We want a dicing insert for our household food processor. People cook soups and salads with it and still cube everything by hand. The insert drops into the bowl and turns whatever comes down the feed tube (potato, carrot, cucumber, firm apple) into cubes of 9 to 11 mm a side. A 100 mm tubeful should be through in 5 seconds. Then they stop and refill, so it only ever runs in short bursts. Plan on 30,000 a year. It's a mid-priced accessory, so cost matters, but it has to feel solid.

The processor is fixed. Angles are anticlockwise from above, with the feed tube at 270 degrees. The tube's mouth is 80 x 50 mm, centred 49 mm from the spindle, long side square to the radius, and people push with up to 50 N. The spindle turns clockwise at 300 to 600 rpm with up to 5 N m. It has six lobes, 24.6 mm over them and 17.5 mm between, running from 18 mm below the bowl's ledge to 2 mm above it. The ledge is 194 mm across inside and 201 mm outside, with lugs 6, 15 and 15 mm wide at 71, 150 and 270 degrees. Four bowl ribs, 6 mm wide, stand at 0, 90, 180 and 270 degrees, reach in to radius 92 mm and end 20 mm below the ledge. The lid clamps down 3.1 mm above the ledge and leaves 8 mm free inside that. Don't hang more than 60 mm below the ledge, or the cubes have nowhere to go.

It must open for washing with wet fingers and no tools, at 35 N or less, and leave no small loose parts in the sink. It must not come apart while running. Washing is at up to 70 °C, everything has to be food grade, and please keep it under 500 g.

# The design

**Why the pusher can't do the dicing**

The simplest dicer is a fixed grid with the pusher forcing food through it. The tube's 80 x 50 mm mouth asks for a grid of eight by five cells, each 9.75 x 10 mm. That is four knives of 80.8 mm and seven of 51.6 mm, or 684 mm of edge. I assume 0.5 N per millimetre of edge in potato, so a full layer takes about 342 N. The user has 50 N, so the motor must do the pressing.

I therefore put a one-blade disc above the fixed grid. Food drops through an open sector of the disc onto the knives, the blade cuts a slice, and the same blade wedges the slice down into the grid. The next slice pushes the cubes out below. The wedge covers about half the grid at a time, so I design for 180 N, down on the knives and up on the disc.

A second blade would double the rate, but it isn't needed. One layer a turn at 300 rpm is already 5 x 9.8 = 49 mm/s.

**The blade is also the ramp**

The blade's edge runs 10.7 mm above the knives. The blade slopes down to the rear at 12.5 degrees, and its last 4 mm are bent down a further 14 degrees. The tail ends 0.9 mm above the knives, so the underside falls 9.8 mm from edge to tail. That fall sets the slice thickness, if the disc rides equally high in pressing one slice and cutting the next.

The blade is 420 stainless, 1.2 mm thick and 36 mm wide before the bend, with about 66 mm of edge exposed. Even if its ends only rested on the disc, 180 x 66 / 8 / 8.6 mm³ gives about 170 MPa, which is low for hardened steel.

**The grid**

The knives are hard 301 strip, 0.4 mm thick and 9 mm tall, at 10.15 mm pitch along the grid and 10.4 mm across it. They are slotted to half depth where they cross. The worst is a long knife loaded along its whole edge: 40 N x 80.8 / 8 / 1.35 mm³ is about 300 MPa at a slot, before counting any help from the knives that cross it.

The grid reaches from just outside the 44 mm hub to the disc's rim. Its 4.5 mm corner radius keeps the far corners inside the rim's 84 mm radius.

**Holding down a disc that is pushed up off centre**

A single fastener at the hub would be cheapest. But the lift acts about 49 mm out, which makes 180 x 0.049 = 8.8 N m of tilt. The tube's mouth starts 24 mm from the spindle, so the hub can't grow. Every 0.1 mm of give at a 22 mm hub radius becomes nearly 0.4 mm at the rim, against 0.9 mm between tail and knives. So I hold the disc at its edge.

Moulded snap hooks are the obvious way. Take one in the carrier's plastic, 15 mm wide, 2.5 mm thick and 28 mm tall. A 100 N pull acting 4 mm off its middle would bend it outward by about 1.5 mm, more than half of a 2.7 mm hold.

I use four steel swing latches instead. Each is a C of 1.2 mm quarter-hard 304: a tab over the disc's flange and a step under a wall of the carrier, so the lift does not pass through the pivot. The two latches beside the grid take nearly all of the 180 N, so I count 100 N on one. With a 4.7 mm lever and 3.6 mm³ of section, that is 130 MPa against a yield of 515.

**Latches for wet fingers**

A latch swings 30 degrees on an upright pin, pushed by a peg under its foot. A disc spring holds the foot to its boss with 125 N. A nose on the foot bends a carrier finger 0.7 mm aside and clicks past it, shut and open. The finger is unloaded in both places, so it does not creep.

The disc's drag pulls each latch toward shut. In the bowl, a latch meets the wall after about 5 degrees, with its tab still about 1 mm over the flange.

**Running surfaces out of the food's way**

The flange runs on four acetal glides outside the rim, and the hub's sleeve runs in an acetal bush. The rim's foot clears the deck by 0.7 mm and shields the glides. Even the whole 50 N push on one glide is only 50 / 91 mm² = 0.55 MPa.

The spindle's lobes drive a 10 mm deep socket in the hub. The torque returns through the carrier's four notches to the bowl's ribs.

**Plastics, steel and tooling**

At 30,000 a year, moulds and progressive dies are justified throughout.

- The carrier and grid frame are PP-GF30, injection moulded. They share a plastic so that they weld. The carrier pulls straight, with 2.5 mm walls, 1.8 mm ribs and draft.
- The disc is PBT-GF30, which is stiffer, moulded round the finished blade. Slots in the blade let the plastic key through, and the edge stops at hub and rim so that only blunt steel is moulded in.
- The hub cap is a separate PBT-GF30 moulding. It closes the hub's upper coring pockets and overhangs two finger hollows, which would be an undercut in one piece.
- Bush and glides are moulded acetal.
- Knives, blade and latches are stamped. The knives are then ground; the blade is hardened, then ground.
- Pegs and pivot pins are cold headed 304.
- The disc springs are bought: DIN 2093 C 12.5 x 6.2 x 0.35 in stainless.

**Putting it together**

Cross the knives in a jig and mould the frame round them. Lay the frame in the carrier's window and weld it ultrasonically. Snap in the bush and heat stake the glides. Mould the disc round the blade, weld on the cap and lower the disc in. Stake a peg in each latch. Set each latch on its boss from below, then press its pin in hot with the spring already on it.

**Check against the brief**

- Cubes of 9 to 11 mm: met by geometry in all but the four corner cells, which lose a rounded corner. The inner cubes are 9.75 x 10.0 x 9.8 mm. With 10 mm cells both ways, the tube's mouth would stop 1.4 mm short of the grid's ends, and cubes there could be only 8.6 mm. So along the grid's long side the cells are 9.75 mm: 8 x 9.75 + 7 x 0.4 = 80.8 mm, which leaves the end cubes 9.35 mm. Across the grid the mouth stops 0.8 mm short, which leaves 9.2 mm. Under cutting load they may be too thin: a slice left 2.9 mm above the knives leaves 10.7 - 2.9 = 7.8 mm below an unloaded edge. The new disc must be stiffer, and size under load tested.
- Tubeful in 5 s: about 2 s by geometry at 300 rpm; to be tested.
- Pusher of 50 N: met for pressure at the glides, 0.55 MPa where acetal yields near 60; their heating at 5.7 m/s and the disc's sag toward the knives are to be tested.
- Drive of 5 N m: missed by estimate, and to be tested. At the peak of a cut the tabs alone drag with 180 N x 0.15 x 0.09 m = 2.4 N m. Pressing down the blade's slope adds 180 x tan 12.5° x 0.049 = 2.0 N m, the slice's rub under the blade 180 x 0.15 x 0.049 = 1.3 N m and slicing 50 x 0.5 x 0.049 = 1.2 N m, 6.9 N m in all. The blade can't stay the ramp: a separate ramp, half as long and twice as steep, must press the slice once the edge has left the food. That leaves 2.4 / 2 + 2.0 + 1.3 / 2 = 3.9 N m, but soft food may bruise. What has to be worked out is how one turn is shared between the opening, the edge and the ramp, and how the plate between edge and ramp makes room for a whole slice. The model below still has the old disc and blade, and can't be released until both are changed.
- Fit in the bowl: met as drawn; the skirt's pads clear the bowl by only 0.2 mm a side, to be tested on first mouldings. The 200 mm lip lies in the 201 mm recess and its cuts pass the lugs one way only. The notches are at least 6.2 mm wide, and the socket clears the spindle by 0.2 mm. The lip's pads just touch the lid as drawn, so its clamping is to be tested.
- Height: met below the ledge, with 47.5 mm. Above it, 6.8 mm with the disc lifted; the 1.2 mm left must take the disc's bending at full load, about 1 mm by estimate, and up to 0.42 mm of scatter. That can be too much: the new disc needs a lower cap, and this is to be tested.
- Opening at 35 N or less: to be tested. I estimate 13 to 30 N, depending on friction.
- No loose parts, no tools: met. The disc lifts out whole and everything else stays on the carrier.
- Not coming apart while running: met by the latches, at 130 of 515 MPa, and the bowl's wall, which leaves a tab about 1 mm of hold. The blade's hold in the new disc has to be worked out.
- 70 °C and food grade: food-contact grades are specified; repeated washing is to be tested.
- Under 500 g: met by estimate. The pieces add up to about 410 g.
- Cost: not costed; parts and tools must be priced before release.
- Solid feel: not shown; rattle in the disc's play is to be tested.

Weak spots still open:

- The disc's end play is 0.5 mm, but the four heights that set it can scatter by 0.49 mm, so a warped disc may brush a tab; the carrier's 0.25 mm must be narrowed.
- At full load I estimate the tail about 2.9 mm above the knives. That is only just under the plate, at 3.2 mm, another reason to stiffen the disc, and the next slice must push the rest through.
- The steel tabs rub on the plastic flange at up to 5.7 m/s and 3.6 MPa. That rules out dry running, and for wet bursts of seconds the flange's heating has to be worked out. Wear needs checking on first samples.

design.py (build123d, millimetres) builds the pieces and their assembly, and ends with product, the parts list, where each made piece names the folder of its shop programs. Its other words: bodies: what moves as one, the first standing still; joins: how the copies of a body hold; joints: a tree, each at 0 in the pose drawn; after: joints that move first; holds_by: the pair that keeps a setting, or hand, or load; stops: copies that meet at the end of a range; followers: pushed along until they touch; order: each copy with the way it comes from, and how far; show: about six seconds of the product at work; stands: false if it is held, hung or bolted down; mounted: what a wall, door or bench holds; set: formed after fitting; comes_out: pulls right out; part_of: the larger machine; limbs: a latch, tab or flap that bends as part of its piece; carries: the load of its use; yearly: how many are made in a year; spec: the ratings, loads, sizes and flows of such a product; turn: leaves its place by turning; tolerances: datums, sizes and fits that matter, by piece.

FILE: design.py
"""Dicing cassette for a household food processor: a one-blade disc turns over a fixed grid, held down by four swing latches."""

from math import radians, tan

from build123d import *


DRAFT, RIB_DRAFT = 1, 0.6
LEAN = tan(radians(DRAFT))
WALL, RIB, PLAY, BLEND = 2.5, 1.8, 0.2, 0.7
SHEAR, SHEAR_H = 0.2, 0.8  # each ultrasonic shear joint has a band that melts, drawn as moulded: so far into its mate, and so high
OUTWARD, INWARD = (Align.MIN, Align.CENTER), (Align.MAX, Align.CENTER)
STANDING, HANGING = (Align.CENTER, Align.CENTER, Align.MIN), (Align.CENTER, Align.CENTER, Align.MAX)

# Carrier: radii about the spindle, heights from the foot of the collar
LIP_R, LIP_Z, LIP_EDGE, CARRIER_TOP = 100, 47.5, 1, 50
SKIRT_R, SKIRT_Z, SKIRT_CORNER, DECK_Z = 96, 20, 2, 36
HEM_R, UNDER_DECK = SKIRT_R - (LIP_Z - SKIRT_Z) * LEAN, DECK_Z - WALL
WELL_FLOOR_R, WELL_DRAFT = 93, 3
WELL_R = WELL_FLOOR_R + (CARRIER_TOP - DECK_Z) * tan(radians(WELL_DRAFT))
BORE_R, BORE_Z, BORE_STEP, COLLAR_R = 15.5, 29, 0.5, 18  # the collar holds the bush, and keeps the dice off the spindle
RIB_ANGLES, RIB_Z = (0, 60, 120, 180), 21
BEAM_FROM, BEAM_TO, BEAM_Y = 6, 92, -15.8  # two more ribs carry the grid's inner side
KEY_ANGLES = (0, 90, 180, 270)  # notches for the bowl's ribs
KEY_W, KEY_H, KEY_R, KEY_BOX, KEY_MOUTH_W, KEY_LEAD = 6.5, 8.5, 91.5, 2, 17, 27
PAD_W, PAD_T, PAD_BEVEL = 31, 0.8, 45
LID_PAD_WIDTHS, LID_PAD_H, LID_PAD_RAMP = (27, 27, 27, 12), 0.6, 45
LIP_CUTS = ((71, 7), (150, 16), (270, 16))  # angle, width
GAP_W, GAP_R, GAP_WALL_Z, GAP_SHIFT = 30, 89, 25.5, 3

# Grid
CELL_L, CELL_W, KNIFE_T, KNIFE_H, KNIFE_BEVEL, KNIFE_DROP = 9.75, 10, 0.4, 9, 20, 0.2  # shorter along the grid, so that the tube's mouth fills the end cells
COLUMNS, ROWS = 8, 5
PITCH_L, PITCH_W = CELL_L + KNIFE_T, CELL_W + KNIFE_T
GRID_L, GRID_W, GRID_CORNER, GRID_Y = COLUMNS * PITCH_L - KNIFE_T, ROWS * PITCH_W - KNIFE_T, 4.5, -49
FRAME_H, FRAME_WALL, BORDER, BORDER_T = 10, 3, 5, 1.5
SPIGOT, LEDGE_T = 3.8, 2  # under its border the frame is welded into the window
FRAME_Z, KNIFE_Z = DECK_Z - FRAME_H, FRAME_H - KNIFE_DROP - KNIFE_H / 2
LUG_W, LUG_SPACING = 3, 27
SLOT_W, END_GAP = 0.5, 0.3
TANG_L, TANG_H, TANG_CORNER = 3.8, 4, 0.3  # plain tangs run right through the frame, which shrinks freely along them
SPIGOT_Z = KNIFE_Z + TANG_H / 2
LONG_PLACES = [Location((0, (k - ROWS / 2) * PITCH_W, KNIFE_Z), (90, 0, 0)) for k in range(1, ROWS)]
CROSS_PLACES = [Location(((k - COLUMNS / 2) * PITCH_L, 0, KNIFE_Z), (90, 90, 0)) for k in range(1, COLUMNS)]

# Disc: x runs along the blade's edge
DISC_ANGLE = -6
RIM_IN_R, RIM_R, RIM_TOP, RIM_FOOT = 84, 88, 52, 36.7  # the foot runs clear of the deck, and keeps food from the glides
FLANGE_R, FLANGE_TOP, FLANGE_EDGE = 92, 48, 0.3
GROOVE_IN_R, GROOVE_R, GROOVE_TOP, GROOVE_BLEND = 87, 90, 45, 1.4  # it cores the flange, and takes a brush
BACKING_Y, BACKING_W, BACKING_Z = -2.5, 22, 41  # the groove is filled behind the blade's tang
PIP_ANGLES, PIP_Z, PIP_R, PIP_H = (66, 134), 47.5, 2, 0.15  # two low pips inside the rim
PLATE_Z, PLATE_TOP, PLATE_END_ANGLE, PLATE_NOSE_Y, PLATE_NOSE_R = 39, 42, 222, 24.5, 1.5
CHEEK_X, CHEEK_T, CHEEK_L, SEAT_END_Y = 14.5, 3.5, 9, PLATE_NOSE_Y + 1  # the cheek holds the inner end of the blade's tail
HUB_R, HUB_TOP = 22, 49
POCKET_R, POCKET_AT, POCKET_L, POCKET_W = 17.5, 16.5, 10, 2
SLEEVE_R, SLEEVE_IN_R, SLEEVE_Z = 14.1, 12.6, 30
LOBES, LOBE_CENTRES = 6, (9.5, 12)
GRIP_ANGLE, GRIP_Z, GRIP_AT, GRIP_R = 30, 44.5, 17, 18
CAP_T, CAP_GRIP_AT, CAP_GRIP_R, CAP_RECESS_R, CAP_RECESS, CAP_CLEAR = 4, 20.5, 35, 15, 1.5, 1.2
RIDGE_R, RIDGE_W, RIDGE_H, RIDGE_ARC = 19.5, 2.2, 0.8, 120
PLUG_H = 1.3

# Bearings: the disc runs on acetal, its flange on four glides outside the food's way and its hub in a bush
GLIDE_R, GLIDE_W, GLIDE_ARC, GLIDE_FLAT, GLIDE_RAMP = 90.5, 3.5, 36, 48, 10
STUD_ANGLES, STUD_D, STUD_HOLE, STUD_HEAD_D, STUD_HEAD = (-14, 14), 2, 2.2, 3.2, 1.2
BUSH_HEAD_R, BUSH_TOP, BUSH_Z, BARB, BUSH_KEY = 17.5, PLATE_Z - PLAY, 27, 0.3, 2

# Blade: it slopes down to the rear, and so presses each slice into the grid
BLADE_T, BLADE_W, BLADE_BEVEL, BLADE_SLOPE = 1.2, 36, 15, 12.5
EDGE_Y, EDGE_Z = -16.5, 46.5
TAIL_L, TAIL_BEND, TAIL_R, TAIL_CORNER = 4, 14, 3, 3.8
# x, y, radius; the edge ends at hub and rim, so that only blunt steel is moulded in
HUB_END = [(12.5, BLADE_W, 0), (12.5, 31.5, 2), (18.5, 22.5, 8), (18.5, 10.5, 6), (15, 4, 1.5), (17, 0, 0)]
RIM_END = [(82.6, 0, 0), (83.6, 5, 1), (86.7, 6, 1.5), (87.5, 15, 30), (87.3, 22, 1.5), (85.2, 23.5, 1), (83, 35, 2), (83, BLADE_W, 0)]
KEY_SLOTS, KEY_SLOT_L, KEY_SLOT_W = [(20.8, -EDGE_Y), (85, 15)], 5, 1.5  # the plastic keys through these
BLADE_PLACE = Location((0, EDGE_Y, EDGE_Z), (-BLADE_SLOPE, 0, 0))

# Latch: x runs outward from the spindle through its middle
LATCH_ANGLES = (27, 135, 207, 315)  # two opposite pairs, spread to pass the grid
LATCH_W, LATCH_T, LATCH_BEND = 15, 1.2, 1.2
FOOT_Z, RISER_X, STEP_TOP, BACK_X, TAB_X, TAB_TOP, TAB_CORNER = 18, 86, 26, 94.5, 89.2, 49.6, 2.5
LEAD_L, LEAD_H = 1.5, 0.3  # coined under the tab's sides, so that they can't scrape the flange
FOOT_TOP, FOOT_END = FOOT_Z + LATCH_T, RISER_X - LATCH_T - LATCH_BEND
STEP_NOTCH = (-9, 10, 11.5)  # in the gap's wall: its start, its end, and the foot of its ramp
STEP_SEAT = STEP_TOP + 0.1  # so close that the step takes the lift before the foot twists; the foot gives if they touch
DIMPLE_X, DIMPLE_W, DIMPLE_H = 90, 3, 0.2  # it fades out into the bend, so that the die can leave
PIVOT, PIVOT_D, PIVOT_HOLE, BOSS_D, SWING = Vector(74, 20), 6, 6.2, 9, 30
HEEL_L, HEEL_W, POST_W, TOOTH_AT, TOOTH_Z = 16, 7, 10, 8, 17.5  # open, the heel meets a tooth on an angle post
NOSE_L, NOSE_R, NOSE_ANGLE = 16, 1, 60  # the foot's nose clicks past a finger of the carrier, shut and open
FINGER_R, FINGER_T, FINGER_ARC = 16.3, 2.5, 18.5  # the nose bends it 0.7 aside
SHUT_STOP_L, SHUT_STOP_Y = 12, -5.5  # shut, the riser meets the end of a rib
HEEL = [(PIVOT.X + x, PIVOT.Y + y, 0.6) for x, y in ((-HEEL_W, 0), (-HEEL_L, 0), (4 - HEEL_L, HEEL_W))]  # tapered, to keep out of the dice's way
NOSE = PIVOT + Vector(NOSE_L + NOSE_R, 0).rotate(Axis.Z, NOSE_ANGLE)
FOOT = [(71, -LATCH_W / 2, 2), *HEEL, (69, PIVOT.Y + HEEL_W, 2), (NOSE.X, NOSE.Y, NOSE_R), (NOSE.X, PIVOT.Y, 2), (FOOT_END - 2.4, LATCH_W / 2, 2)]
PEG_AT, PEG_D, PEG_L, PEG_EDGE = Vector(78, 1), 4.5, 7, 0.5
PEG_TAIL, PEG_HOLE, PEG_HEAD = 3, 3.1, 1
SPRING_D, SPRING_T, SPRING_GAP = 12.5, 0.35, 0.55  # disc spring DIN 2093 C 12.5: it keeps the foot flat on its boss
PIN_D, PIN_L, PIN_HOLE, PIN_HEAD_D, PIN_HEAD, PIN_EDGE = 4, 11, 3.96, 9, 2, 0.6  # diamond-knurled to 4.3, and set in hot to a depth stop
PIN_SHOULDER = SPRING_GAP + LATCH_T
PIN_TIP = PIN_SHOULDER + PIN_L
PIN_SHANK = [(PIVOT_D / 2, 0), (PIVOT_D / 2, PIN_SHOULDER), (PIN_D / 2, PIN_SHOULDER), (PIN_D / 2, PIN_TIP - 1), (PIN_D / 2 - 0.3, PIN_TIP), (0, PIN_TIP)]
LATCH_ORIGIN = PIVOT + (0, 0, FOOT_Z)


def rounded_polygon(corners):
    """A face through corners (x, y) or (x, y, radius)."""
    with BuildSketch() as sketch:
        Polygon(*[corner[:2] for corner in corners], align=None)
        for x, y, *radius in corners:
            if any(radius):
                fillet(sketch.vertices().sort_by_distance((x, y))[0], *radius)
    return sketch.sketch


def ring(*section):
    """A section through corners (radius, height), revolved about z."""
    with BuildPart() as body:
        with BuildSketch(Plane.XZ):
            add(rounded_polygon(section))
        revolve(axis=Axis.Z)
    return body.part


def extrude_down(depth, angle=DRAFT, mode=Mode.ADD):
    """Extrudes the last sketch downward, narrowing by a draft angle."""
    for prism in extrude(amount=-depth, mode=Mode.PRIVATE).solids():
        top = Plane(prism.faces().sort_by(Axis.Z)[-1])
        add(prism.draft(prism.faces().filter_by(Axis.Z, reverse=True), top, -angle), mode=mode)


def around(angles, shift=0):
    return Locations(*[Rot(0, 0, angle + shift) for angle in angles])


def grid_outline(grow):
    RectangleRounded(GRID_L + 2 * grow, GRID_W + 2 * grow, GRID_CORNER + grow)


def border_outline(grow):
    grid_outline(BORDER + grow)
    with Locations((0, GRID_W / 2 + BORDER)), GridLocations(LUG_SPACING, 0, 2, 1):
        RectangleRounded(LUG_W + 2 * grow, LUG_W + 2 * grow, BLEND + grow)


def lobed_outline(grow):
    centres = [Vector(LOBE_CENTRES[k % 2], 0).rotate(Axis.Z, GRIP_ANGLE + k * 180 / LOBES) for k in range(2 * LOBES)]
    with BuildSketch() as sketch:
        with BuildLine():
            for k, centre in enumerate(centres):
                out, before, after = (-1) ** k, centres[k - 1] - centre, centres[(k + 1) % len(centres)] - centre
                ThreePointArc(*[centre + way.normalized() * (after.length / 2 + out * grow) for way in (before, centre * out, after)])
        make_face()
    return sketch.sketch


def finger_hollows(reach, radius, mode=Mode.ADD):
    with PolarLocations(reach + radius, 2, GRIP_ANGLE):
        Circle(radius, mode=mode)


def curved_slot(radius, middle, arc, width):
    SlotArc(Edge.make_circle(radius, start_angle=middle - arc / 2, end_angle=middle + arc / 2), width)


def hub_pockets(grow):
    Circle(POCKET_R + grow)
    add(lobed_outline(2 - grow), mode=Mode.SUBTRACT)
    finger_hollows(GRIP_AT - 4 + grow, GRIP_R - grow, Mode.SUBTRACT)


def lid_pads():
    """Four low pads on the lip, on which the lid bears."""
    top = CARRIER_TOP + LID_PAD_H
    with BuildPart() as pads:
        for angle, width in zip(KEY_ANGLES, LID_PAD_WIDTHS):
            with BuildSketch(Plane.YZ.rotated((0, 0, angle))), Locations((0, CARRIER_TOP)):
                Trapezoid(width + 2 * LIP_EDGE / tan(radians(LID_PAD_RAMP)), 2 * LIP_EDGE, LID_PAD_RAMP)
            extrude(amount=LIP_R + 1)
        add(ring((SKIRT_R, LIP_Z), (LIP_R, LIP_Z), (LIP_R, top, LIP_EDGE), (WELL_R, top), (WELL_R, CARRIER_TOP)), mode=Mode.INTERSECT)
    return pads.part


def bowl_key():
    """A pad that centres the skirt in the bowl, with a box behind it; and the notch in both for a rib of the bowl."""
    with BuildPart() as pad:
        with BuildSketch(Plane.XY.offset(LIP_Z)), Locations((SKIRT_R, 0)):
            Trapezoid(PAD_W + 2 * WALL / tan(radians(PAD_BEVEL)), 2 * WALL, PAD_BEVEL, rotation=-90)
        extrude_down(LIP_Z - SKIRT_Z)
        add(ring((HEM_R - 1, SKIRT_Z), (HEM_R + PAD_T, SKIRT_Z), (SKIRT_R + PAD_T, LIP_Z), (SKIRT_R - 1, LIP_Z)), mode=Mode.INTERSECT)
        with BuildSketch(Plane.XY.offset(UNDER_DECK)), Locations((KEY_R - KEY_BOX, 0)):
            Rectangle(HEM_R - KEY_R + KEY_BOX, KEY_W + 2 * KEY_BOX, align=OUTWARD)
        extrude_down(UNDER_DECK - SKIRT_Z, RIB_DRAFT)
    with BuildPart() as notch:
        for reach, top in ((LIP_R, SKIRT_Z + KEY_H), (WELL_R, UNDER_DECK)):
            with BuildSketch(Plane.XY.offset(SKIRT_Z)), Locations((KEY_R, 0)):
                Rectangle(reach - KEY_R, KEY_W, align=OUTWARD)
            extrude(amount=top - SKIRT_Z, taper=RIB_DRAFT)
        with BuildSketch(Plane.YZ.offset(KEY_R)), Locations((0, SKIRT_Z)):
            Triangle(a=KEY_MOUTH_W, B=KEY_LEAD, C=KEY_LEAD, align=(Align.CENTER, Align.MIN))
        extrude(amount=LIP_R - KEY_R)
    return pad.part, notch.part


def latch_gap():
    """The wall that closes a gap in the skirt under the deck, and the gap."""
    with BuildPart() as wall:
        with BuildSketch(Plane.XY.offset(UNDER_DECK)), Locations((GAP_R, 0)):
            Rectangle(GAP_W, GAP_W + 4)
        extrude_down(UNDER_DECK - GAP_WALL_Z)
        add(ring((GAP_R - WALL, DECK_Z), (GAP_R - WALL + 0.2, SKIRT_Z), (HEM_R - 1, SKIRT_Z), (HEM_R - 1, DECK_Z)), mode=Mode.INTERSECT)
    side = [(GAP_W, 0, 0), (GAP_W, SKIRT_Z, 0), (GAP_W / 2 + 0.3, SKIRT_Z, SKIRT_CORNER), (GAP_W / 2, LIP_Z, 0), (GAP_W / 2, RIM_TOP, 0)]
    with BuildPart() as gap:
        with BuildSketch(Plane.YZ.offset(RIM_IN_R)):
            add(rounded_polygon(side + [(-y, z, radius) for y, z, radius in side[::-1]]))
        extrude(amount=GAP_W)
        Cone(GAP_R - DECK_Z * LEAN, GAP_R, DECK_Z, align=STANDING, mode=Mode.SUBTRACT)
    return wall.part, gap.part


def latch_seat():
    """The pivot boss, the detent finger and the two stops; and the pin's hole, and the notch in which the latch's step hooks under the wall."""
    root = Plane(PIVOT + (0, 0, UNDER_DECK))
    with BuildPart() as seat:
        with BuildSketch(root.rotated((0, 0, SWING))), Locations((-HEEL_L, 0.1)):
            Rectangle(HEEL_L, RIB, align=(Align.MIN, Align.MAX))
            Rectangle(WALL, POST_W, align=(Align.MIN, Align.MAX))
        extrude_down(UNDER_DECK - TOOTH_Z, RIB_DRAFT)
        with Locations(PIVOT + (0, 0, FOOT_TOP)):
            Box(2 * TOOTH_AT, 3 * HEEL_L, FOOT_TOP - TOOTH_Z, align=HANGING, mode=Mode.SUBTRACT)
        with BuildSketch(root):
            Circle(BOSS_D / 2)
        extrude_down(UNDER_DECK - FOOT_TOP)
        with BuildSketch(root):
            curved_slot(FINGER_R, NOSE_ANGLE + SWING / 2, FINGER_ARC, FINGER_T)
        extrude_down(UNDER_DECK - TOOTH_Z)
        with BuildSketch(Plane.XY.offset(UNDER_DECK)), Locations((GAP_R - 1, SHUT_STOP_Y)):
            Rectangle(SHUT_STOP_L, WALL, align=INWARD)
        extrude_down(UNDER_DECK - FOOT_TOP - LATCH_BEND, RIB_DRAFT)
    start, end, ramp = STEP_NOTCH
    with BuildPart() as room:
        with BuildSketch(Plane.YZ.offset(RISER_X - LATCH_T - 0.05)):
            Polygon((start, FOOT_Z), (start, STEP_SEAT), (end, STEP_SEAT), (ramp, GAP_WALL_Z), (ramp, FOOT_Z), align=None)
        extrude(amount=2 * WALL)
        draft(room.faces().sort_by(Axis.X)[0], Plane.XY.offset(STEP_TOP), RIB_DRAFT)
        with Locations(root):
            Cylinder(PIN_HOLE / 2, UNDER_DECK - FOOT_TOP, align=HANGING)
    return seat.part, room.part


def make_carrier():
    with BuildPart() as carrier:
        add(ring((LIP_R, LIP_Z), (LIP_R, CARRIER_TOP, LIP_EDGE), (WELL_R, CARRIER_TOP), (WELL_FLOOR_R, DECK_Z, BLEND),  # lip and well
                 (BORE_R + 0.1, DECK_Z, 0.3), (BORE_R, BORE_Z), (BORE_R + BORE_STEP, BORE_Z), (BORE_R + BORE_STEP + 0.3, 0),  # bore
                 (COLLAR_R - 0.35, 0, BLEND), (COLLAR_R, UNDER_DECK, BLEND),  # collar
                 (HEM_R - WALL - 0.2, UNDER_DECK, BLEND), (HEM_R - WALL, SKIRT_Z), (HEM_R, SKIRT_Z), (SKIRT_R, LIP_Z)))  # skirt
        add(lid_pads())
        for (body, hollow), shift in ((latch_gap(), GAP_SHIFT), (latch_seat(), 0)):
            with around(LATCH_ANGLES, shift):
                add(body)
                add(hollow, mode=Mode.SUBTRACT)
        # Ribs under the deck, and a low rim round the window, below which the frame hangs free for washing
        with BuildSketch(Plane.XY.offset(UNDER_DECK)):
            with around(RIB_ANGLES), Locations((COLLAR_R - 1, 0)):
                Rectangle(WELL_R - COLLAR_R + 1, RIB, align=OUTWARD)
            with Locations((BEAM_FROM, BEAM_Y), (-BEAM_TO, BEAM_Y)):
                Rectangle(BEAM_TO - BEAM_FROM, RIB, align=OUTWARD)
        extrude_down(UNDER_DECK - RIB_Z, RIB_DRAFT)
        with BuildSketch(Plane((0, GRID_Y, UNDER_DECK))):
            grid_outline(BORDER + RIB)
        extrude_down(BORDER_T + LEDGE_T - WALL)
        # Holes for the glides' studs, and a notch for the bush's key
        with around(KEY_ANGLES), around(STUD_ANGLES), Locations((GLIDE_R, 0, DECK_Z)):
            Cylinder(STUD_HOLE / 2, WALL, align=HANGING, mode=Mode.SUBTRACT)
        with Locations((0, BORE_R, DECK_Z)):
            Box(BUSH_KEY + PLAY, BUSH_KEY + PLAY, BUSH_KEY + PLAY, align=HANGING, mode=Mode.SUBTRACT)
        pad, notch = bowl_key()
        with around(KEY_ANGLES):
            add(pad)
            add(notch, mode=Mode.SUBTRACT)
        # The window, with a ledge for the grid frame
        ledge = Plane((0, GRID_Y, DECK_Z - BORDER_T))
        with BuildSketch(ledge):
            border_outline(PLAY)
            with Locations((-GRID_L / 2 - BORDER, 0)):
                RectangleRounded(2, 5, BLEND)  # room for the frame's gate scar
        extrude(amount=BORDER_T, mode=Mode.SUBTRACT)
        with BuildSketch(ledge):
            grid_outline(SPIGOT)
        extrude(amount=-LEDGE_T, mode=Mode.SUBTRACT)
        # Cuts in the lip let the cassette into the bowl one way only, with the grid under the feed tube
        for angle, width in LIP_CUTS:
            with BuildSketch(Plane.XY.offset(LIP_Z)):
                with PolarLocations(LIP_R, 1, angle):
                    Rectangle(4 * WALL, width)
                Circle(SKIRT_R + PAD_T * (angle in KEY_ANGLES), mode=Mode.SUBTRACT)
            extrude(amount=RIM_TOP - LIP_Z, mode=Mode.SUBTRACT)
        lip_ends = carrier.edges().filter_by(Axis.Z).filter_by(lambda e: e.distance_to((0, 0, LIP_Z)) > LIP_R - 1 and abs(e.center().Y) > 1)
        fillet(lip_ends, BLEND)
    return carrier.part


def make_bush():
    """It snaps under the step in the carrier's bore, and a key keeps it from turning."""
    bore, top, step, foot = SLEEVE_R + PLAY, BUSH_TOP - DECK_Z, BORE_Z - DECK_Z, BUSH_Z - DECK_Z
    with BuildPart() as bush:
        add(ring((bore, top, 0.3), (BUSH_HEAD_R, top, 0.3), (BUSH_HEAD_R, 0), (BORE_R + 0.1, 0), (BORE_R, step - 0.1),
                 (BORE_R + BARB, step - 0.1), (BORE_R + BARB, step - 0.5), (BORE_R - PLAY, foot), (bore - 0.15, foot)))
        with Locations((0, BORE_R)):
            Box(BUSH_KEY, BUSH_KEY, BUSH_KEY, align=HANGING)
    return bush.part


def glide(end_d, end_h):
    """A curved runner with a ramp at each end, and two studs through the deck that end as given."""
    height = PLATE_Z - DECK_Z
    with BuildPart() as runner:
        with BuildSketch():
            curved_slot(GLIDE_R, 0, GLIDE_ARC, GLIDE_W)
        extrude(amount=height, taper=DRAFT)
        with BuildSketch(Plane.YZ):
            Trapezoid(GLIDE_FLAT + 2 * height / tan(radians(GLIDE_RAMP)), height, GLIDE_RAMP, align=(Align.CENTER, Align.MIN))
        extrude(amount=LIP_R, mode=Mode.INTERSECT)
        with around(STUD_ANGLES), Locations((GLIDE_R, 0, -WALL)):
            Cylinder(STUD_D / 2, WALL, align=STANDING)
            Cylinder(end_d / 2, end_h, align=HANGING)
    with BuildPart() as centred, Locations((-GLIDE_R, 0)):
        add(runner)
    return centred.part


def make_glide():
    return glide(STUD_HEAD_D, STUD_HEAD)  # as staked

def knife(cells, pitch, slots_from_top):
    """A strip along x with its edge toward +y, slotted to half depth where the other knives cross it."""
    length, edge = cells * pitch - KNIFE_T - 2 * END_GAP, KNIFE_H / 2
    with BuildPart() as strip:
        with BuildSketch():
            Rectangle(length, KNIFE_H)
            RectangleRounded(length + 2 * TANG_L, TANG_H, TANG_CORNER)
            with GridLocations(pitch, 0, cells - 1, 1):
                Rectangle(SLOT_W, KNIFE_H, align=(Align.CENTER, Align.MIN if slots_from_top else Align.MAX), mode=Mode.SUBTRACT)
        extrude(amount=KNIFE_T / 2, both=True)
        spread = KNIFE_H * tan(radians(KNIFE_BEVEL / 2))
        with BuildSketch(Plane.YZ):
            Polygon((edge, 0), (-edge, spread), (-edge, -spread), align=None)
        extrude(amount=length, both=True, mode=Mode.INTERSECT)
    return strip.part


def make_long_knife():
    return knife(COLUMNS, PITCH_L, slots_from_top=True)


def make_cross_knife():
    return knife(ROWS, PITCH_W, slots_from_top=False)

def crossed_knives():
    long_knife, cross_knife = make_long_knife(), make_cross_knife()
    return [place * long_knife for place in LONG_PLACES] + [place * cross_knife for place in CROSS_PLACES]


def grid_moulding():
    """The frame before the tangs' room is taken out."""
    shoulder, waist = Plane.XY.offset(FRAME_H - BORDER_T), Plane.XY.offset(SPIGOT_Z)
    with BuildPart() as frame:
        with BuildSketch(waist):
            grid_outline(FRAME_WALL)
        extrude_down(SPIGOT_Z)
        with BuildSketch(waist):
            grid_outline(SPIGOT - 0.1)
        extrude(amount=FRAME_H - SPIGOT_Z)
        with BuildSketch(shoulder):
            grid_outline(SPIGOT + SHEAR)
        extrude(amount=-SHEAR_H)
        with BuildSketch(shoulder):
            border_outline(0)
        extrude(amount=BORDER_T)
        with BuildSketch(waist) as opening:  # it widens downward, so that the dice fall free
            grid_outline(0)
        extrude_down(FRAME_H, -RIB_DRAFT, mode=Mode.SUBTRACT)
        extrude(opening.sketch, amount=FRAME_H, mode=Mode.SUBTRACT)
        fillet(frame.faces().sort_by(Axis.Z)[-1].inner_wires()[0].edges(), 0.3)
    return frame.part


def make_grid_frame():
    with BuildPart() as frame:
        add(grid_moulding())
        add(crossed_knives(), mode=Mode.SUBTRACT)
    return frame.part


def make_blade():
    tail_from, tail_to = HUB_END[0][0], RIM_END[-1][0]
    with BuildPart() as blade:
        with BuildSketch():
            add(rounded_polygon(HUB_END + RIM_END))
            with Locations(*KEY_SLOTS):
                SlotOverall(KEY_SLOT_L, KEY_SLOT_W, rotation=90, mode=Mode.SUBTRACT)
        extrude(amount=BLADE_T)
        # The tail is bent down, and gives the slice its last push
        with BuildSketch(Plane.XZ.offset(-BLADE_W)), Locations((tail_from, 0)):
            Rectangle(tail_to - tail_from, BLADE_T, align=Align.MIN)
        revolve(axis=Axis((0, BLADE_W, -TAIL_R), (-1, 0, 0)), revolution_arc=TAIL_BEND)
        extrude(blade.faces().sort_by(Axis.Y)[-1], amount=TAIL_L)
        chamfer(blade.faces().sort_by(Axis.Y)[-1].edges().sort_by(SortBy.LENGTH)[:2], TAIL_CORNER)
        with BuildSketch(Plane.YZ):
            Polygon((0, 0), (BLADE_T / tan(radians(BLADE_BEVEL)), BLADE_T), (0, BLADE_T), align=None)
        extrude(amount=RIM_R, mode=Mode.SUBTRACT)
    return blade.part


def under_blade():
    """The wedge between the deck and the blade."""
    bend = Vector(0, BLADE_W, -TAIL_R)
    tail = [bend + Vector(0, y, TAIL_R + BLADE_T / 2).rotate(Axis.X, -TAIL_BEND) for y in (0, TAIL_L)]
    line = [(BLADE_PLACE * Pos(p)).position for p in (Vector(), Vector(0, 5, BLADE_T / 2), *tail)]
    with BuildPart() as wedge:
        with BuildSketch(Plane.YZ.offset(CHEEK_X - CHEEK_T)):
            Polygon((EDGE_Y - BLEND, RIM_FOOT), (EDGE_Y - BLEND, PLATE_Z), *[(p.Y, p.Z) for p in line],
                    (PLATE_NOSE_Y, PLATE_Z), (SEAT_END_Y, PLATE_Z), (SEAT_END_Y, RIM_FOOT), align=None)
        extrude(amount=RIM_R)
    return wedge.part


def disc_moulding():
    """The disc before the blade's room is taken out."""
    end = Vector(2 * RIM_R, 0).rotate(Axis.Z, PLATE_END_ANGLE)
    with BuildPart() as plate:  # open ahead of the blade, where the food drops onto the grid
        with BuildSketch(Plane.XY.offset(PLATE_Z)):
            Circle(RIM_IN_R + 1)
            Circle(HUB_R - 1, mode=Mode.SUBTRACT)
            Polygon((0, 0), end, (RIM_R, end.Y), (RIM_R, PLATE_NOSE_Y), (CHEEK_X, PLATE_NOSE_Y), (CHEEK_X, 0), align=None, mode=Mode.SUBTRACT)
        extrude(amount=PLATE_TOP - PLATE_Z)
        fillet(plate.edges().filter_by(Axis.X).sort_by(Axis.Z)[-1], PLATE_NOSE_R)
    with BuildPart() as seats:  # they carry the blade's ends, and lean the other way to leave the mould downward
        for radius, way in ((HUB_R, 1), (RIM_IN_R, -1)):
            add(ring(*[(radius + way * proud, z) for proud, z in ((-2, RIM_FOOT), (0.3, RIM_FOOT), (0.6, FLANGE_TOP), (-2, FLANGE_TOP))]))
        add(under_blade(), mode=Mode.INTERSECT)
        with Locations((CHEEK_X, SEAT_END_Y, PLATE_Z)):
            Box(CHEEK_T, CHEEK_L, PLATE_Z - RIM_FOOT, align=Align.MAX)
    with BuildPart() as disc:
        add(ring((RIM_IN_R, RIM_FOOT), (RIM_IN_R - 0.05, PLATE_Z), (RIM_IN_R + 0.1, RIM_TOP, BLEND), (RIM_R, RIM_TOP, BLEND),  # rim
                 (RIM_R + 0.1, FLANGE_TOP, FLANGE_EDGE), (FLANGE_R - 0.1, FLANGE_TOP, FLANGE_EDGE), (FLANGE_R, PLATE_Z),  # flange
                 (GROOVE_R + 0.1, PLATE_Z), (GROOVE_R, GROOVE_TOP, GROOVE_BLEND), (GROOVE_IN_R, GROOVE_TOP, GROOVE_BLEND), (GROOVE_IN_R - 0.1, RIM_FOOT)))
        with BuildSketch(Plane.XY.offset(GROOVE_TOP + 1)):
            Circle(GROOVE_R + 1)
            Circle(GROOVE_IN_R - 1, mode=Mode.SUBTRACT)
            with Locations((RIM_R, BACKING_Y)):
                Rectangle(BACKING_W, BACKING_W, mode=Mode.INTERSECT)
        extrude_down(GROOVE_TOP + 1 - BACKING_Z)
        with around(PIP_ANGLES), Locations((RIM_IN_R - PIP_H + PIP_R, 0, PIP_Z)):
            Sphere(PIP_R)
        add(ring((0, PLATE_Z), (0, HUB_TOP), (HUB_R - 0.15, HUB_TOP, 0.3), (HUB_R, PLATE_Z),  # hub
                 (HUB_R - 1, PLATE_Z), (HUB_R - 1, RIM_FOOT), (BUSH_HEAD_R + BLEND, RIM_FOOT), (BUSH_HEAD_R + BLEND, PLATE_Z),  # it keeps food from the bush
                 (SLEEVE_R, PLATE_Z), (SLEEVE_R - 0.1, SLEEVE_Z, 0.5), (SLEEVE_IN_R + 0.1, SLEEVE_Z, 0.5), (SLEEVE_IN_R, PLATE_Z)))  # sleeve
        add([plate.part, seats.part])
        with BuildSketch(Plane.XY.offset(HUB_TOP)):
            add(lobed_outline(0.1))
        extrude_down(HUB_TOP - PLATE_Z, RIB_DRAFT, mode=Mode.SUBTRACT)
        with BuildSketch(Plane.XY.offset(HUB_TOP)):
            finger_hollows(GRIP_AT, GRIP_R)
        extrude_down(HUB_TOP - GRIP_Z, mode=Mode.SUBTRACT)
        # Pockets under the cap and under the finger hollows keep the hub's walls even
        with BuildSketch(Plane.XY.offset(HUB_TOP)):
            hub_pockets(0)
        extrude_down(HUB_TOP - PLATE_TOP, mode=Mode.SUBTRACT)
        with BuildSketch(Plane.XY.offset(PLATE_Z)), PolarLocations(POCKET_AT, 2, GRIP_ANGLE):
            SlotOverall(POCKET_L, POCKET_W, rotation=90)
        extrude(amount=WALL, mode=Mode.SUBTRACT)
    return disc.part


def make_disc():
    moulding, blade = disc_moulding(), make_blade()
    with BuildPart() as disc, Locations((0, 0, -PLATE_Z)):
        add(moulding)
        add(BLADE_PLACE * blade, mode=Mode.SUBTRACT)
    return disc.part


def make_hub_cap():
    with BuildPart() as cap:
        with BuildSketch():
            Circle(HUB_R)
            finger_hollows(CAP_GRIP_AT, CAP_GRIP_R, Mode.SUBTRACT)
        extrude(amount=CAP_T, taper=DRAFT)
        with Locations((0, 0, CAP_T)):
            Cylinder(CAP_RECESS_R, CAP_RECESS, align=HANGING, mode=Mode.SUBTRACT)
        fillet(cap.edges().group_by(Axis.Z)[-1], 0.5)
        extrude(lobed_outline(CAP_CLEAR), amount=CAP_T, mode=Mode.SUBTRACT)  # clear of the spindle: the hub alone takes the torque
        with BuildSketch(Plane.XY.offset(CAP_T)):
            for side in (90, 270):
                curved_slot(RIDGE_R, GRIP_ANGLE + side, RIDGE_ARC, RIDGE_W)
        extrude(amount=RIDGE_H)
        fillet(cap.edges().group_by(Axis.Z)[-1], BLEND)
        for grow, depth in ((-0.1, PLUG_H), (SHEAR, SHEAR_H)):  # plugs that find the hub's pockets, and weld shut all round them
            with BuildSketch():
                hub_pockets(grow)
            extrude(amount=-depth)
    return cap.part


def dimple():
    with BuildPart() as form:
        with BuildSketch(Plane((DIMPLE_X, 0, TAB_TOP))):
            RectangleRounded(BACK_X - DIMPLE_X, DIMPLE_W, BLEND, align=OUTWARD)
        extrude(amount=-DIMPLE_H)
    return form.part


def lead_ins():
    """The tab bears flat on the flange; these wedges come off the sides of its underside."""
    with BuildPart() as leads:
        with BuildSketch(Plane.YZ.offset(TAB_X)):
            with Locations((LATCH_W / 2, TAB_TOP - LATCH_T)):
                Polygon((0, 0), (0, LEAD_H), (-LEAD_L, 0), align=None)
            mirror(about=Plane.YZ)
        extrude(amount=BACK_X - LATCH_T - LATCH_BEND - TAB_X)
    return leads.part


def make_latch():
    foot, riser, step, back, tab = (face - LATCH_T / 2 for face in (FOOT_TOP, RISER_X, STEP_TOP, BACK_X, TAB_TOP))
    with BuildPart() as strip:
        with BuildSketch(Plane.XZ):
            with BuildLine():
                FilletPolyline((FOOT_END - 2, foot), (riser, foot), (riser, step), (back, step), (back, tab), (TAB_X, tab), radius=LATCH_BEND + LATCH_T / 2)
            trace(line_width=LATCH_T)
        extrude(amount=LATCH_W / 2, both=True)
        fillet(strip.edges().filter_by(Axis.Z).group_by(Axis.Z)[-1].group_by(Axis.X)[0], TAB_CORNER)
        add([dimple(), lead_ins()], mode=Mode.SUBTRACT)
        with BuildSketch(Plane.XY.offset(FOOT_Z)):
            add(rounded_polygon([(FOOT_END, LATCH_W / 2), *FOOT[::-1], (FOOT_END, -LATCH_W / 2)]))
            for centre, d in ((PIVOT, PIVOT_HOLE), (PEG_AT, PEG_HOLE)):
                with Locations(centre):
                    Circle(d / 2, mode=Mode.SUBTRACT)
        extrude(amount=LATCH_T)
    with BuildPart() as latch, Locations(-LATCH_ORIGIN):
        add(strip)
    return latch.part


def make_peg():
    radius, top = PEG_D / 2, LATCH_T + PEG_HEAD
    return ring((0, -PEG_L), (radius, -PEG_L, PEG_EDGE), (radius, 0), (PEG_HOLE / 2, 0), (PEG_HOLE / 2, LATCH_T),
                (radius, LATCH_T), (radius, top, PEG_EDGE), (0, top))  # staked head


def make_disc_spring():
    """As fitted: squeezed from its free height of 0.8."""
    return ring((PIVOT_HOLE / 2, 0), (SPRING_D / 2, SPRING_GAP - SPRING_T), (SPRING_D / 2, SPRING_GAP), (PIVOT_HOLE / 2, SPRING_T))


def make_pivot_pin():
    """The spring is put on first: the steel shoulder centres it, and sets its height."""
    return ring((0, -PIN_HEAD), (PIN_HEAD_D / 2, -PIN_HEAD, PIN_EDGE), (PIN_HEAD_D / 2, 0), *PIN_SHANK)


if __name__ == "__main__":
    long_knife, cross_knife, latch, peg = make_long_knife(), make_cross_knife(), make_latch(), make_peg()
    spring, pin, runner = make_disc_spring(), make_pivot_pin(), make_glide()
    grid, rotor = Pos(0, GRID_Y, FRAME_Z), Rot(0, 0, DISC_ANGLE)
    pivots = [Rot(0, 0, angle) * Pos(LATCH_ORIGIN) for angle in LATCH_ANGLES]
    assembly = Compound(children=[
        Location() * make_carrier(),  # Carrier-1
        Pos(0, 0, DECK_Z) * make_bush(),  # Bush-1
        *[Rot(0, 0, angle) * Pos(GLIDE_R, 0, DECK_Z) * runner for angle in KEY_ANGLES],  # Glide
        grid * make_grid_frame(),  # Grid frame-1
        *[grid * place * long_knife for place in LONG_PLACES],  # Long knife
        *[grid * place * cross_knife for place in CROSS_PLACES],  # Cross knife
        rotor * Pos(0, 0, PLATE_Z) * make_disc(),  # Disc-1
        rotor * BLADE_PLACE * make_blade(),  # Blade-1
        rotor * Pos(0, 0, HUB_TOP) * make_hub_cap(),  # Hub cap-1
        *[place * latch for place in pivots],  # Latch
        *[place * Pos(PEG_AT - PIVOT) * peg for place in pivots],  # Peg
        *[place * Pos(0, 0, -SPRING_GAP) * spring for place in pivots],  # Disc spring
        *[place * Pos(0, 0, -SPRING_GAP) * pin for place in pivots],  # Pivot pin
    ])


def copies(name, count=len(LATCH_ANGLES)):
    return [f"{name}-{n}" for n in range(1, count + 1)]


def detent(n, angle):
    """The carrier's finger at a latch, which bends outward about its root."""
    root = Rot(0, 0, angle) * Pos(PIVOT) * Rot(0, 0, NOSE_ANGLE + SWING / 2) * Pos(FINGER_R, 0, UNDER_DECK)
    box = (root * Box(FINGER_T + 1, FINGER_R * radians(FINGER_ARC) + FINGER_T, UNDER_DECK, align=HANGING)).bounding_box()
    return {"name": f"detent {n}", "of": "Carrier-1", "box": [list(box.min), list(box.max - (0, 0, 0.5))],
            "at": list(root.position), "axis": list(-root.y_axis.direction), "range": [0, 3.3]}


def held_to(band, datum, *faces):
    return {"datums": [list(datum)], "features": [{"at": list(face), "place": band} for face in faces]}


LATCHES = {n: list(LATCH_ORIGIN.rotate(Axis.Z, angle)) for n, angle in enumerate(LATCH_ANGLES, 1)}
LONG_KNIVES, CROSS_KNIVES = copies("Long knife", ROWS - 1), copies("Cross knife", COLUMNS - 1)
OPEN, SHUT = ({f"latch {n}": angle for n in LATCHES} for angle in (SWING, 0))
UP, DOWN, LIFT, CUTTING_LOAD, PUSHER_LOAD = [0, 0, 1], [0, 0, -1], 40, 180, 50
GREY, BLUE_GREY, STEEL = "#434249 plastic", "#33343d plastic", "stainless steel"

product = {
    "name": "Food processor dicing cassette",
    "yearly": 30000,
    "part_of": "food processor",
    "stands": False,
    "mounted": ["Carrier-1"],  # in use, between the bowl's ledge and its lid; on a table it rests on its collar
    "pieces": {  # food-contact grades throughout
        "Carrier": {"folder": "carrier", "material": "PP-GF30", "finish": GREY},
        "Bush": {"folder": "bush", "material": "acetal (POM)", "finish": GREY},
        "Glide": {"folder": "glide", "material": "acetal (POM)", "finish": GREY, "set": True},
        "Grid frame": {"folder": "grid_frame", "material": "PP-GF30", "finish": GREY},
        "Long knife": {"folder": "long_knife", "material": "stainless spring steel 301", "finish": STEEL},
        "Cross knife": {"folder": "cross_knife", "material": "stainless spring steel 301", "finish": STEEL},
        "Disc": {"folder": "disc", "material": "PBT-GF30", "finish": BLUE_GREY},
        "Blade": {"folder": "blade", "material": "stainless steel 420", "finish": STEEL},
        "Hub cap": {"folder": "hub_cap", "material": "PBT-GF30", "finish": BLUE_GREY},
        "Latch": {"folder": "latch", "material": "stainless steel 304", "finish": STEEL},  # quarter-hard strip, yield 515 MPa
        "Peg": {"folder": "peg", "material": "stainless steel 304", "finish": STEEL, "set": True},
        "Pivot pin": {"folder": "pivot_pin", "material": "stainless steel 304", "finish": STEEL},
        "Disc spring": {"bought": "disc spring DIN 2093 C 12.5 x 6.2 x 0.35, free height 0.8, 125 N at 0.55", "material": "stainless spring steel 301", "finish": STEEL},
    },
    "bodies": {"carrier": ["Carrier-1"], "rotor": ["Disc-1", "Blade-1", "Hub cap-1"], **{f"latch {n}": [f"Latch-{n}", f"Peg-{n}"] for n in LATCHES}},
    "joins": [
        *[["Grid frame-1", copy, "overmould"] for copy in LONG_KNIVES + CROSS_KNIVES],
        ["Disc-1", "Blade-1", "overmould"],
        ["Grid frame-1", "Carrier-1", "weld"],  # ultrasonic, all round the window
        ["Hub cap-1", "Disc-1", "weld"],  # ultrasonic, all round the pockets
        ["Bush-1", "Carrier-1", "snap"],
        *[[copy, "Carrier-1", "stake"] for copy in copies("Glide")],
        *[[copy, "Carrier-1", "press"] for copy in copies("Pivot pin")],  # hot, so that the plastic flows into the knurl
        *[[f"Peg-{n}", f"Latch-{n}", "stake"] for n in LATCHES],
    ],
    "joints": [
        # The processor's spindle turns the disc clockwise under the shut latches, and its drag keeps them shut.
        # "after" and "holds_by" apply only to lifting it out for washing
        {"name": "disc", "type": "turn-slide", "on": "carrier", "moves": "rotor", "at": [0, 0, PLATE_Z], "axis": UP,
         "range": [0, LIFT], "after": OPEN, "comes_out": True, "holds_by": "hand"},
        *[{"name": f"latch {n}", "type": "hinge", "on": "carrier", "moves": f"latch {n}", "at": pivot, "axis": UP,
           "range": [0, SWING], "holds_by": [f"Disc spring-{n}", f"Latch-{n}"]} for n, pivot in LATCHES.items()],
    ],
    "stops": [
        {"joint": "disc.slide", "at": 0, "between": ["Disc-1", "Glide-4"]},
        *[{"joint": f"latch {n}", "at": at, "between": [f"Latch-{n}", "Carrier-1"]} for n in LATCHES for at in (0, SWING)],
    ],
    "limbs": [detent(n, angle) for n, angle in enumerate(LATCH_ANGLES, 1)],
    "followers": [{"joint": f"detent {n}", "between": [f"detent {n}", f"Latch-{n}"], "toward": -1} for n in LATCHES],
    "order": [
        {"put": ["Carrier-1"]},
        # Frame and disc are not slid on, but moulded round their steel
        {"group": "grid", "steps": [{"put": LONG_KNIVES}, {"put": CROSS_KNIVES, "from": UP, "travel": 12}, {"put": ["Grid frame-1"], "from": UP, "travel": 15}]},
        {"put": ["@grid"], "from": UP, "travel": 30},
        {"put": ["Bush-1"], "from": UP, "travel": 30},
        {"put": copies("Glide"), "from": UP, "travel": 30},
        {"group": "rotor", "steps": [{"put": ["Blade-1"]}, {"put": ["Disc-1"], "from": UP, "travel": 25}, {"put": ["Hub cap-1"], "from": UP, "travel": 10}]},
        {"put": ["@rotor"], "from": UP, "travel": 30},
        *[step for n, pivot in LATCHES.items() for step in (
            {"group": f"latch {n}", "steps": [{"put": [f"Latch-{n}"]}, {"put": [f"Peg-{n}"], "from": DOWN, "travel": 8}]},
            {"put": [f"@latch {n}"], "turn": {"at": pivot, "axis": UP, "angle": SWING - 2}, "from": DOWN, "travel": 55},
            {"group": f"pivot {n}", "steps": [{"put": [f"Pivot pin-{n}"]}, {"put": [f"Disc spring-{n}"], "from": UP, "travel": 15}]},
            {"put": [f"@pivot {n}"], "from": DOWN, "travel": 35})],
    ],
    "show": [
        {"move": {"disc.turn": -720}, "seconds": 3, "steady": True},
        {"move": OPEN, "seconds": 0.7},
        {"move": {"disc.slide": LIFT}, "seconds": 1},
        {"move": {"disc.slide": 0}, "seconds": 1},
        {"move": SHUT, "seconds": 0.7},
    ],
    "tolerances": {  # the four heights that set the disc's end play of 0.5
        "Carrier": held_to(0.25, (0, -GRID_Y, DECK_Z), *[Vector(GAP_R - 1, 0, STEP_SEAT).rotate(Axis.Z, angle) for angle in LATCH_ANGLES]),
        "Glide": held_to(0.07, (0, 0, PLATE_Z - DECK_Z), (0, 0, 0)),
        "Disc": held_to(0.07, (1 - FLANGE_R, 0, 0), (1 - FLANGE_R, 0, FLANGE_TOP - PLATE_Z)),
        "Latch": held_to(0.1, Vector(GAP_R, 0, STEP_TOP) - LATCH_ORIGIN, Vector(GLIDE_R, 0, TAB_TOP - LATCH_T) - LATCH_ORIGIN),
    },
    "carries": [{"on": LONG_KNIVES + CROSS_KNIVES, "newtons": CUTTING_LOAD}],
    "spec": {"size": [2 * LIP_R, 2 * LIP_R, 54], "grams": 410, "rpm": 600, "celsius": [0, 70],
             "loads": [{"on": "Blade-1", "newtons": CUTTING_LOAD, "way": UP}, {"joint": "disc.turn", "newton_metres": 5},
                       {"on": "Disc-1", "newtons": PUSHER_LOAD, "way": DOWN, "at": [GRID_Y, 0, PLATE_TOP]}]},
}
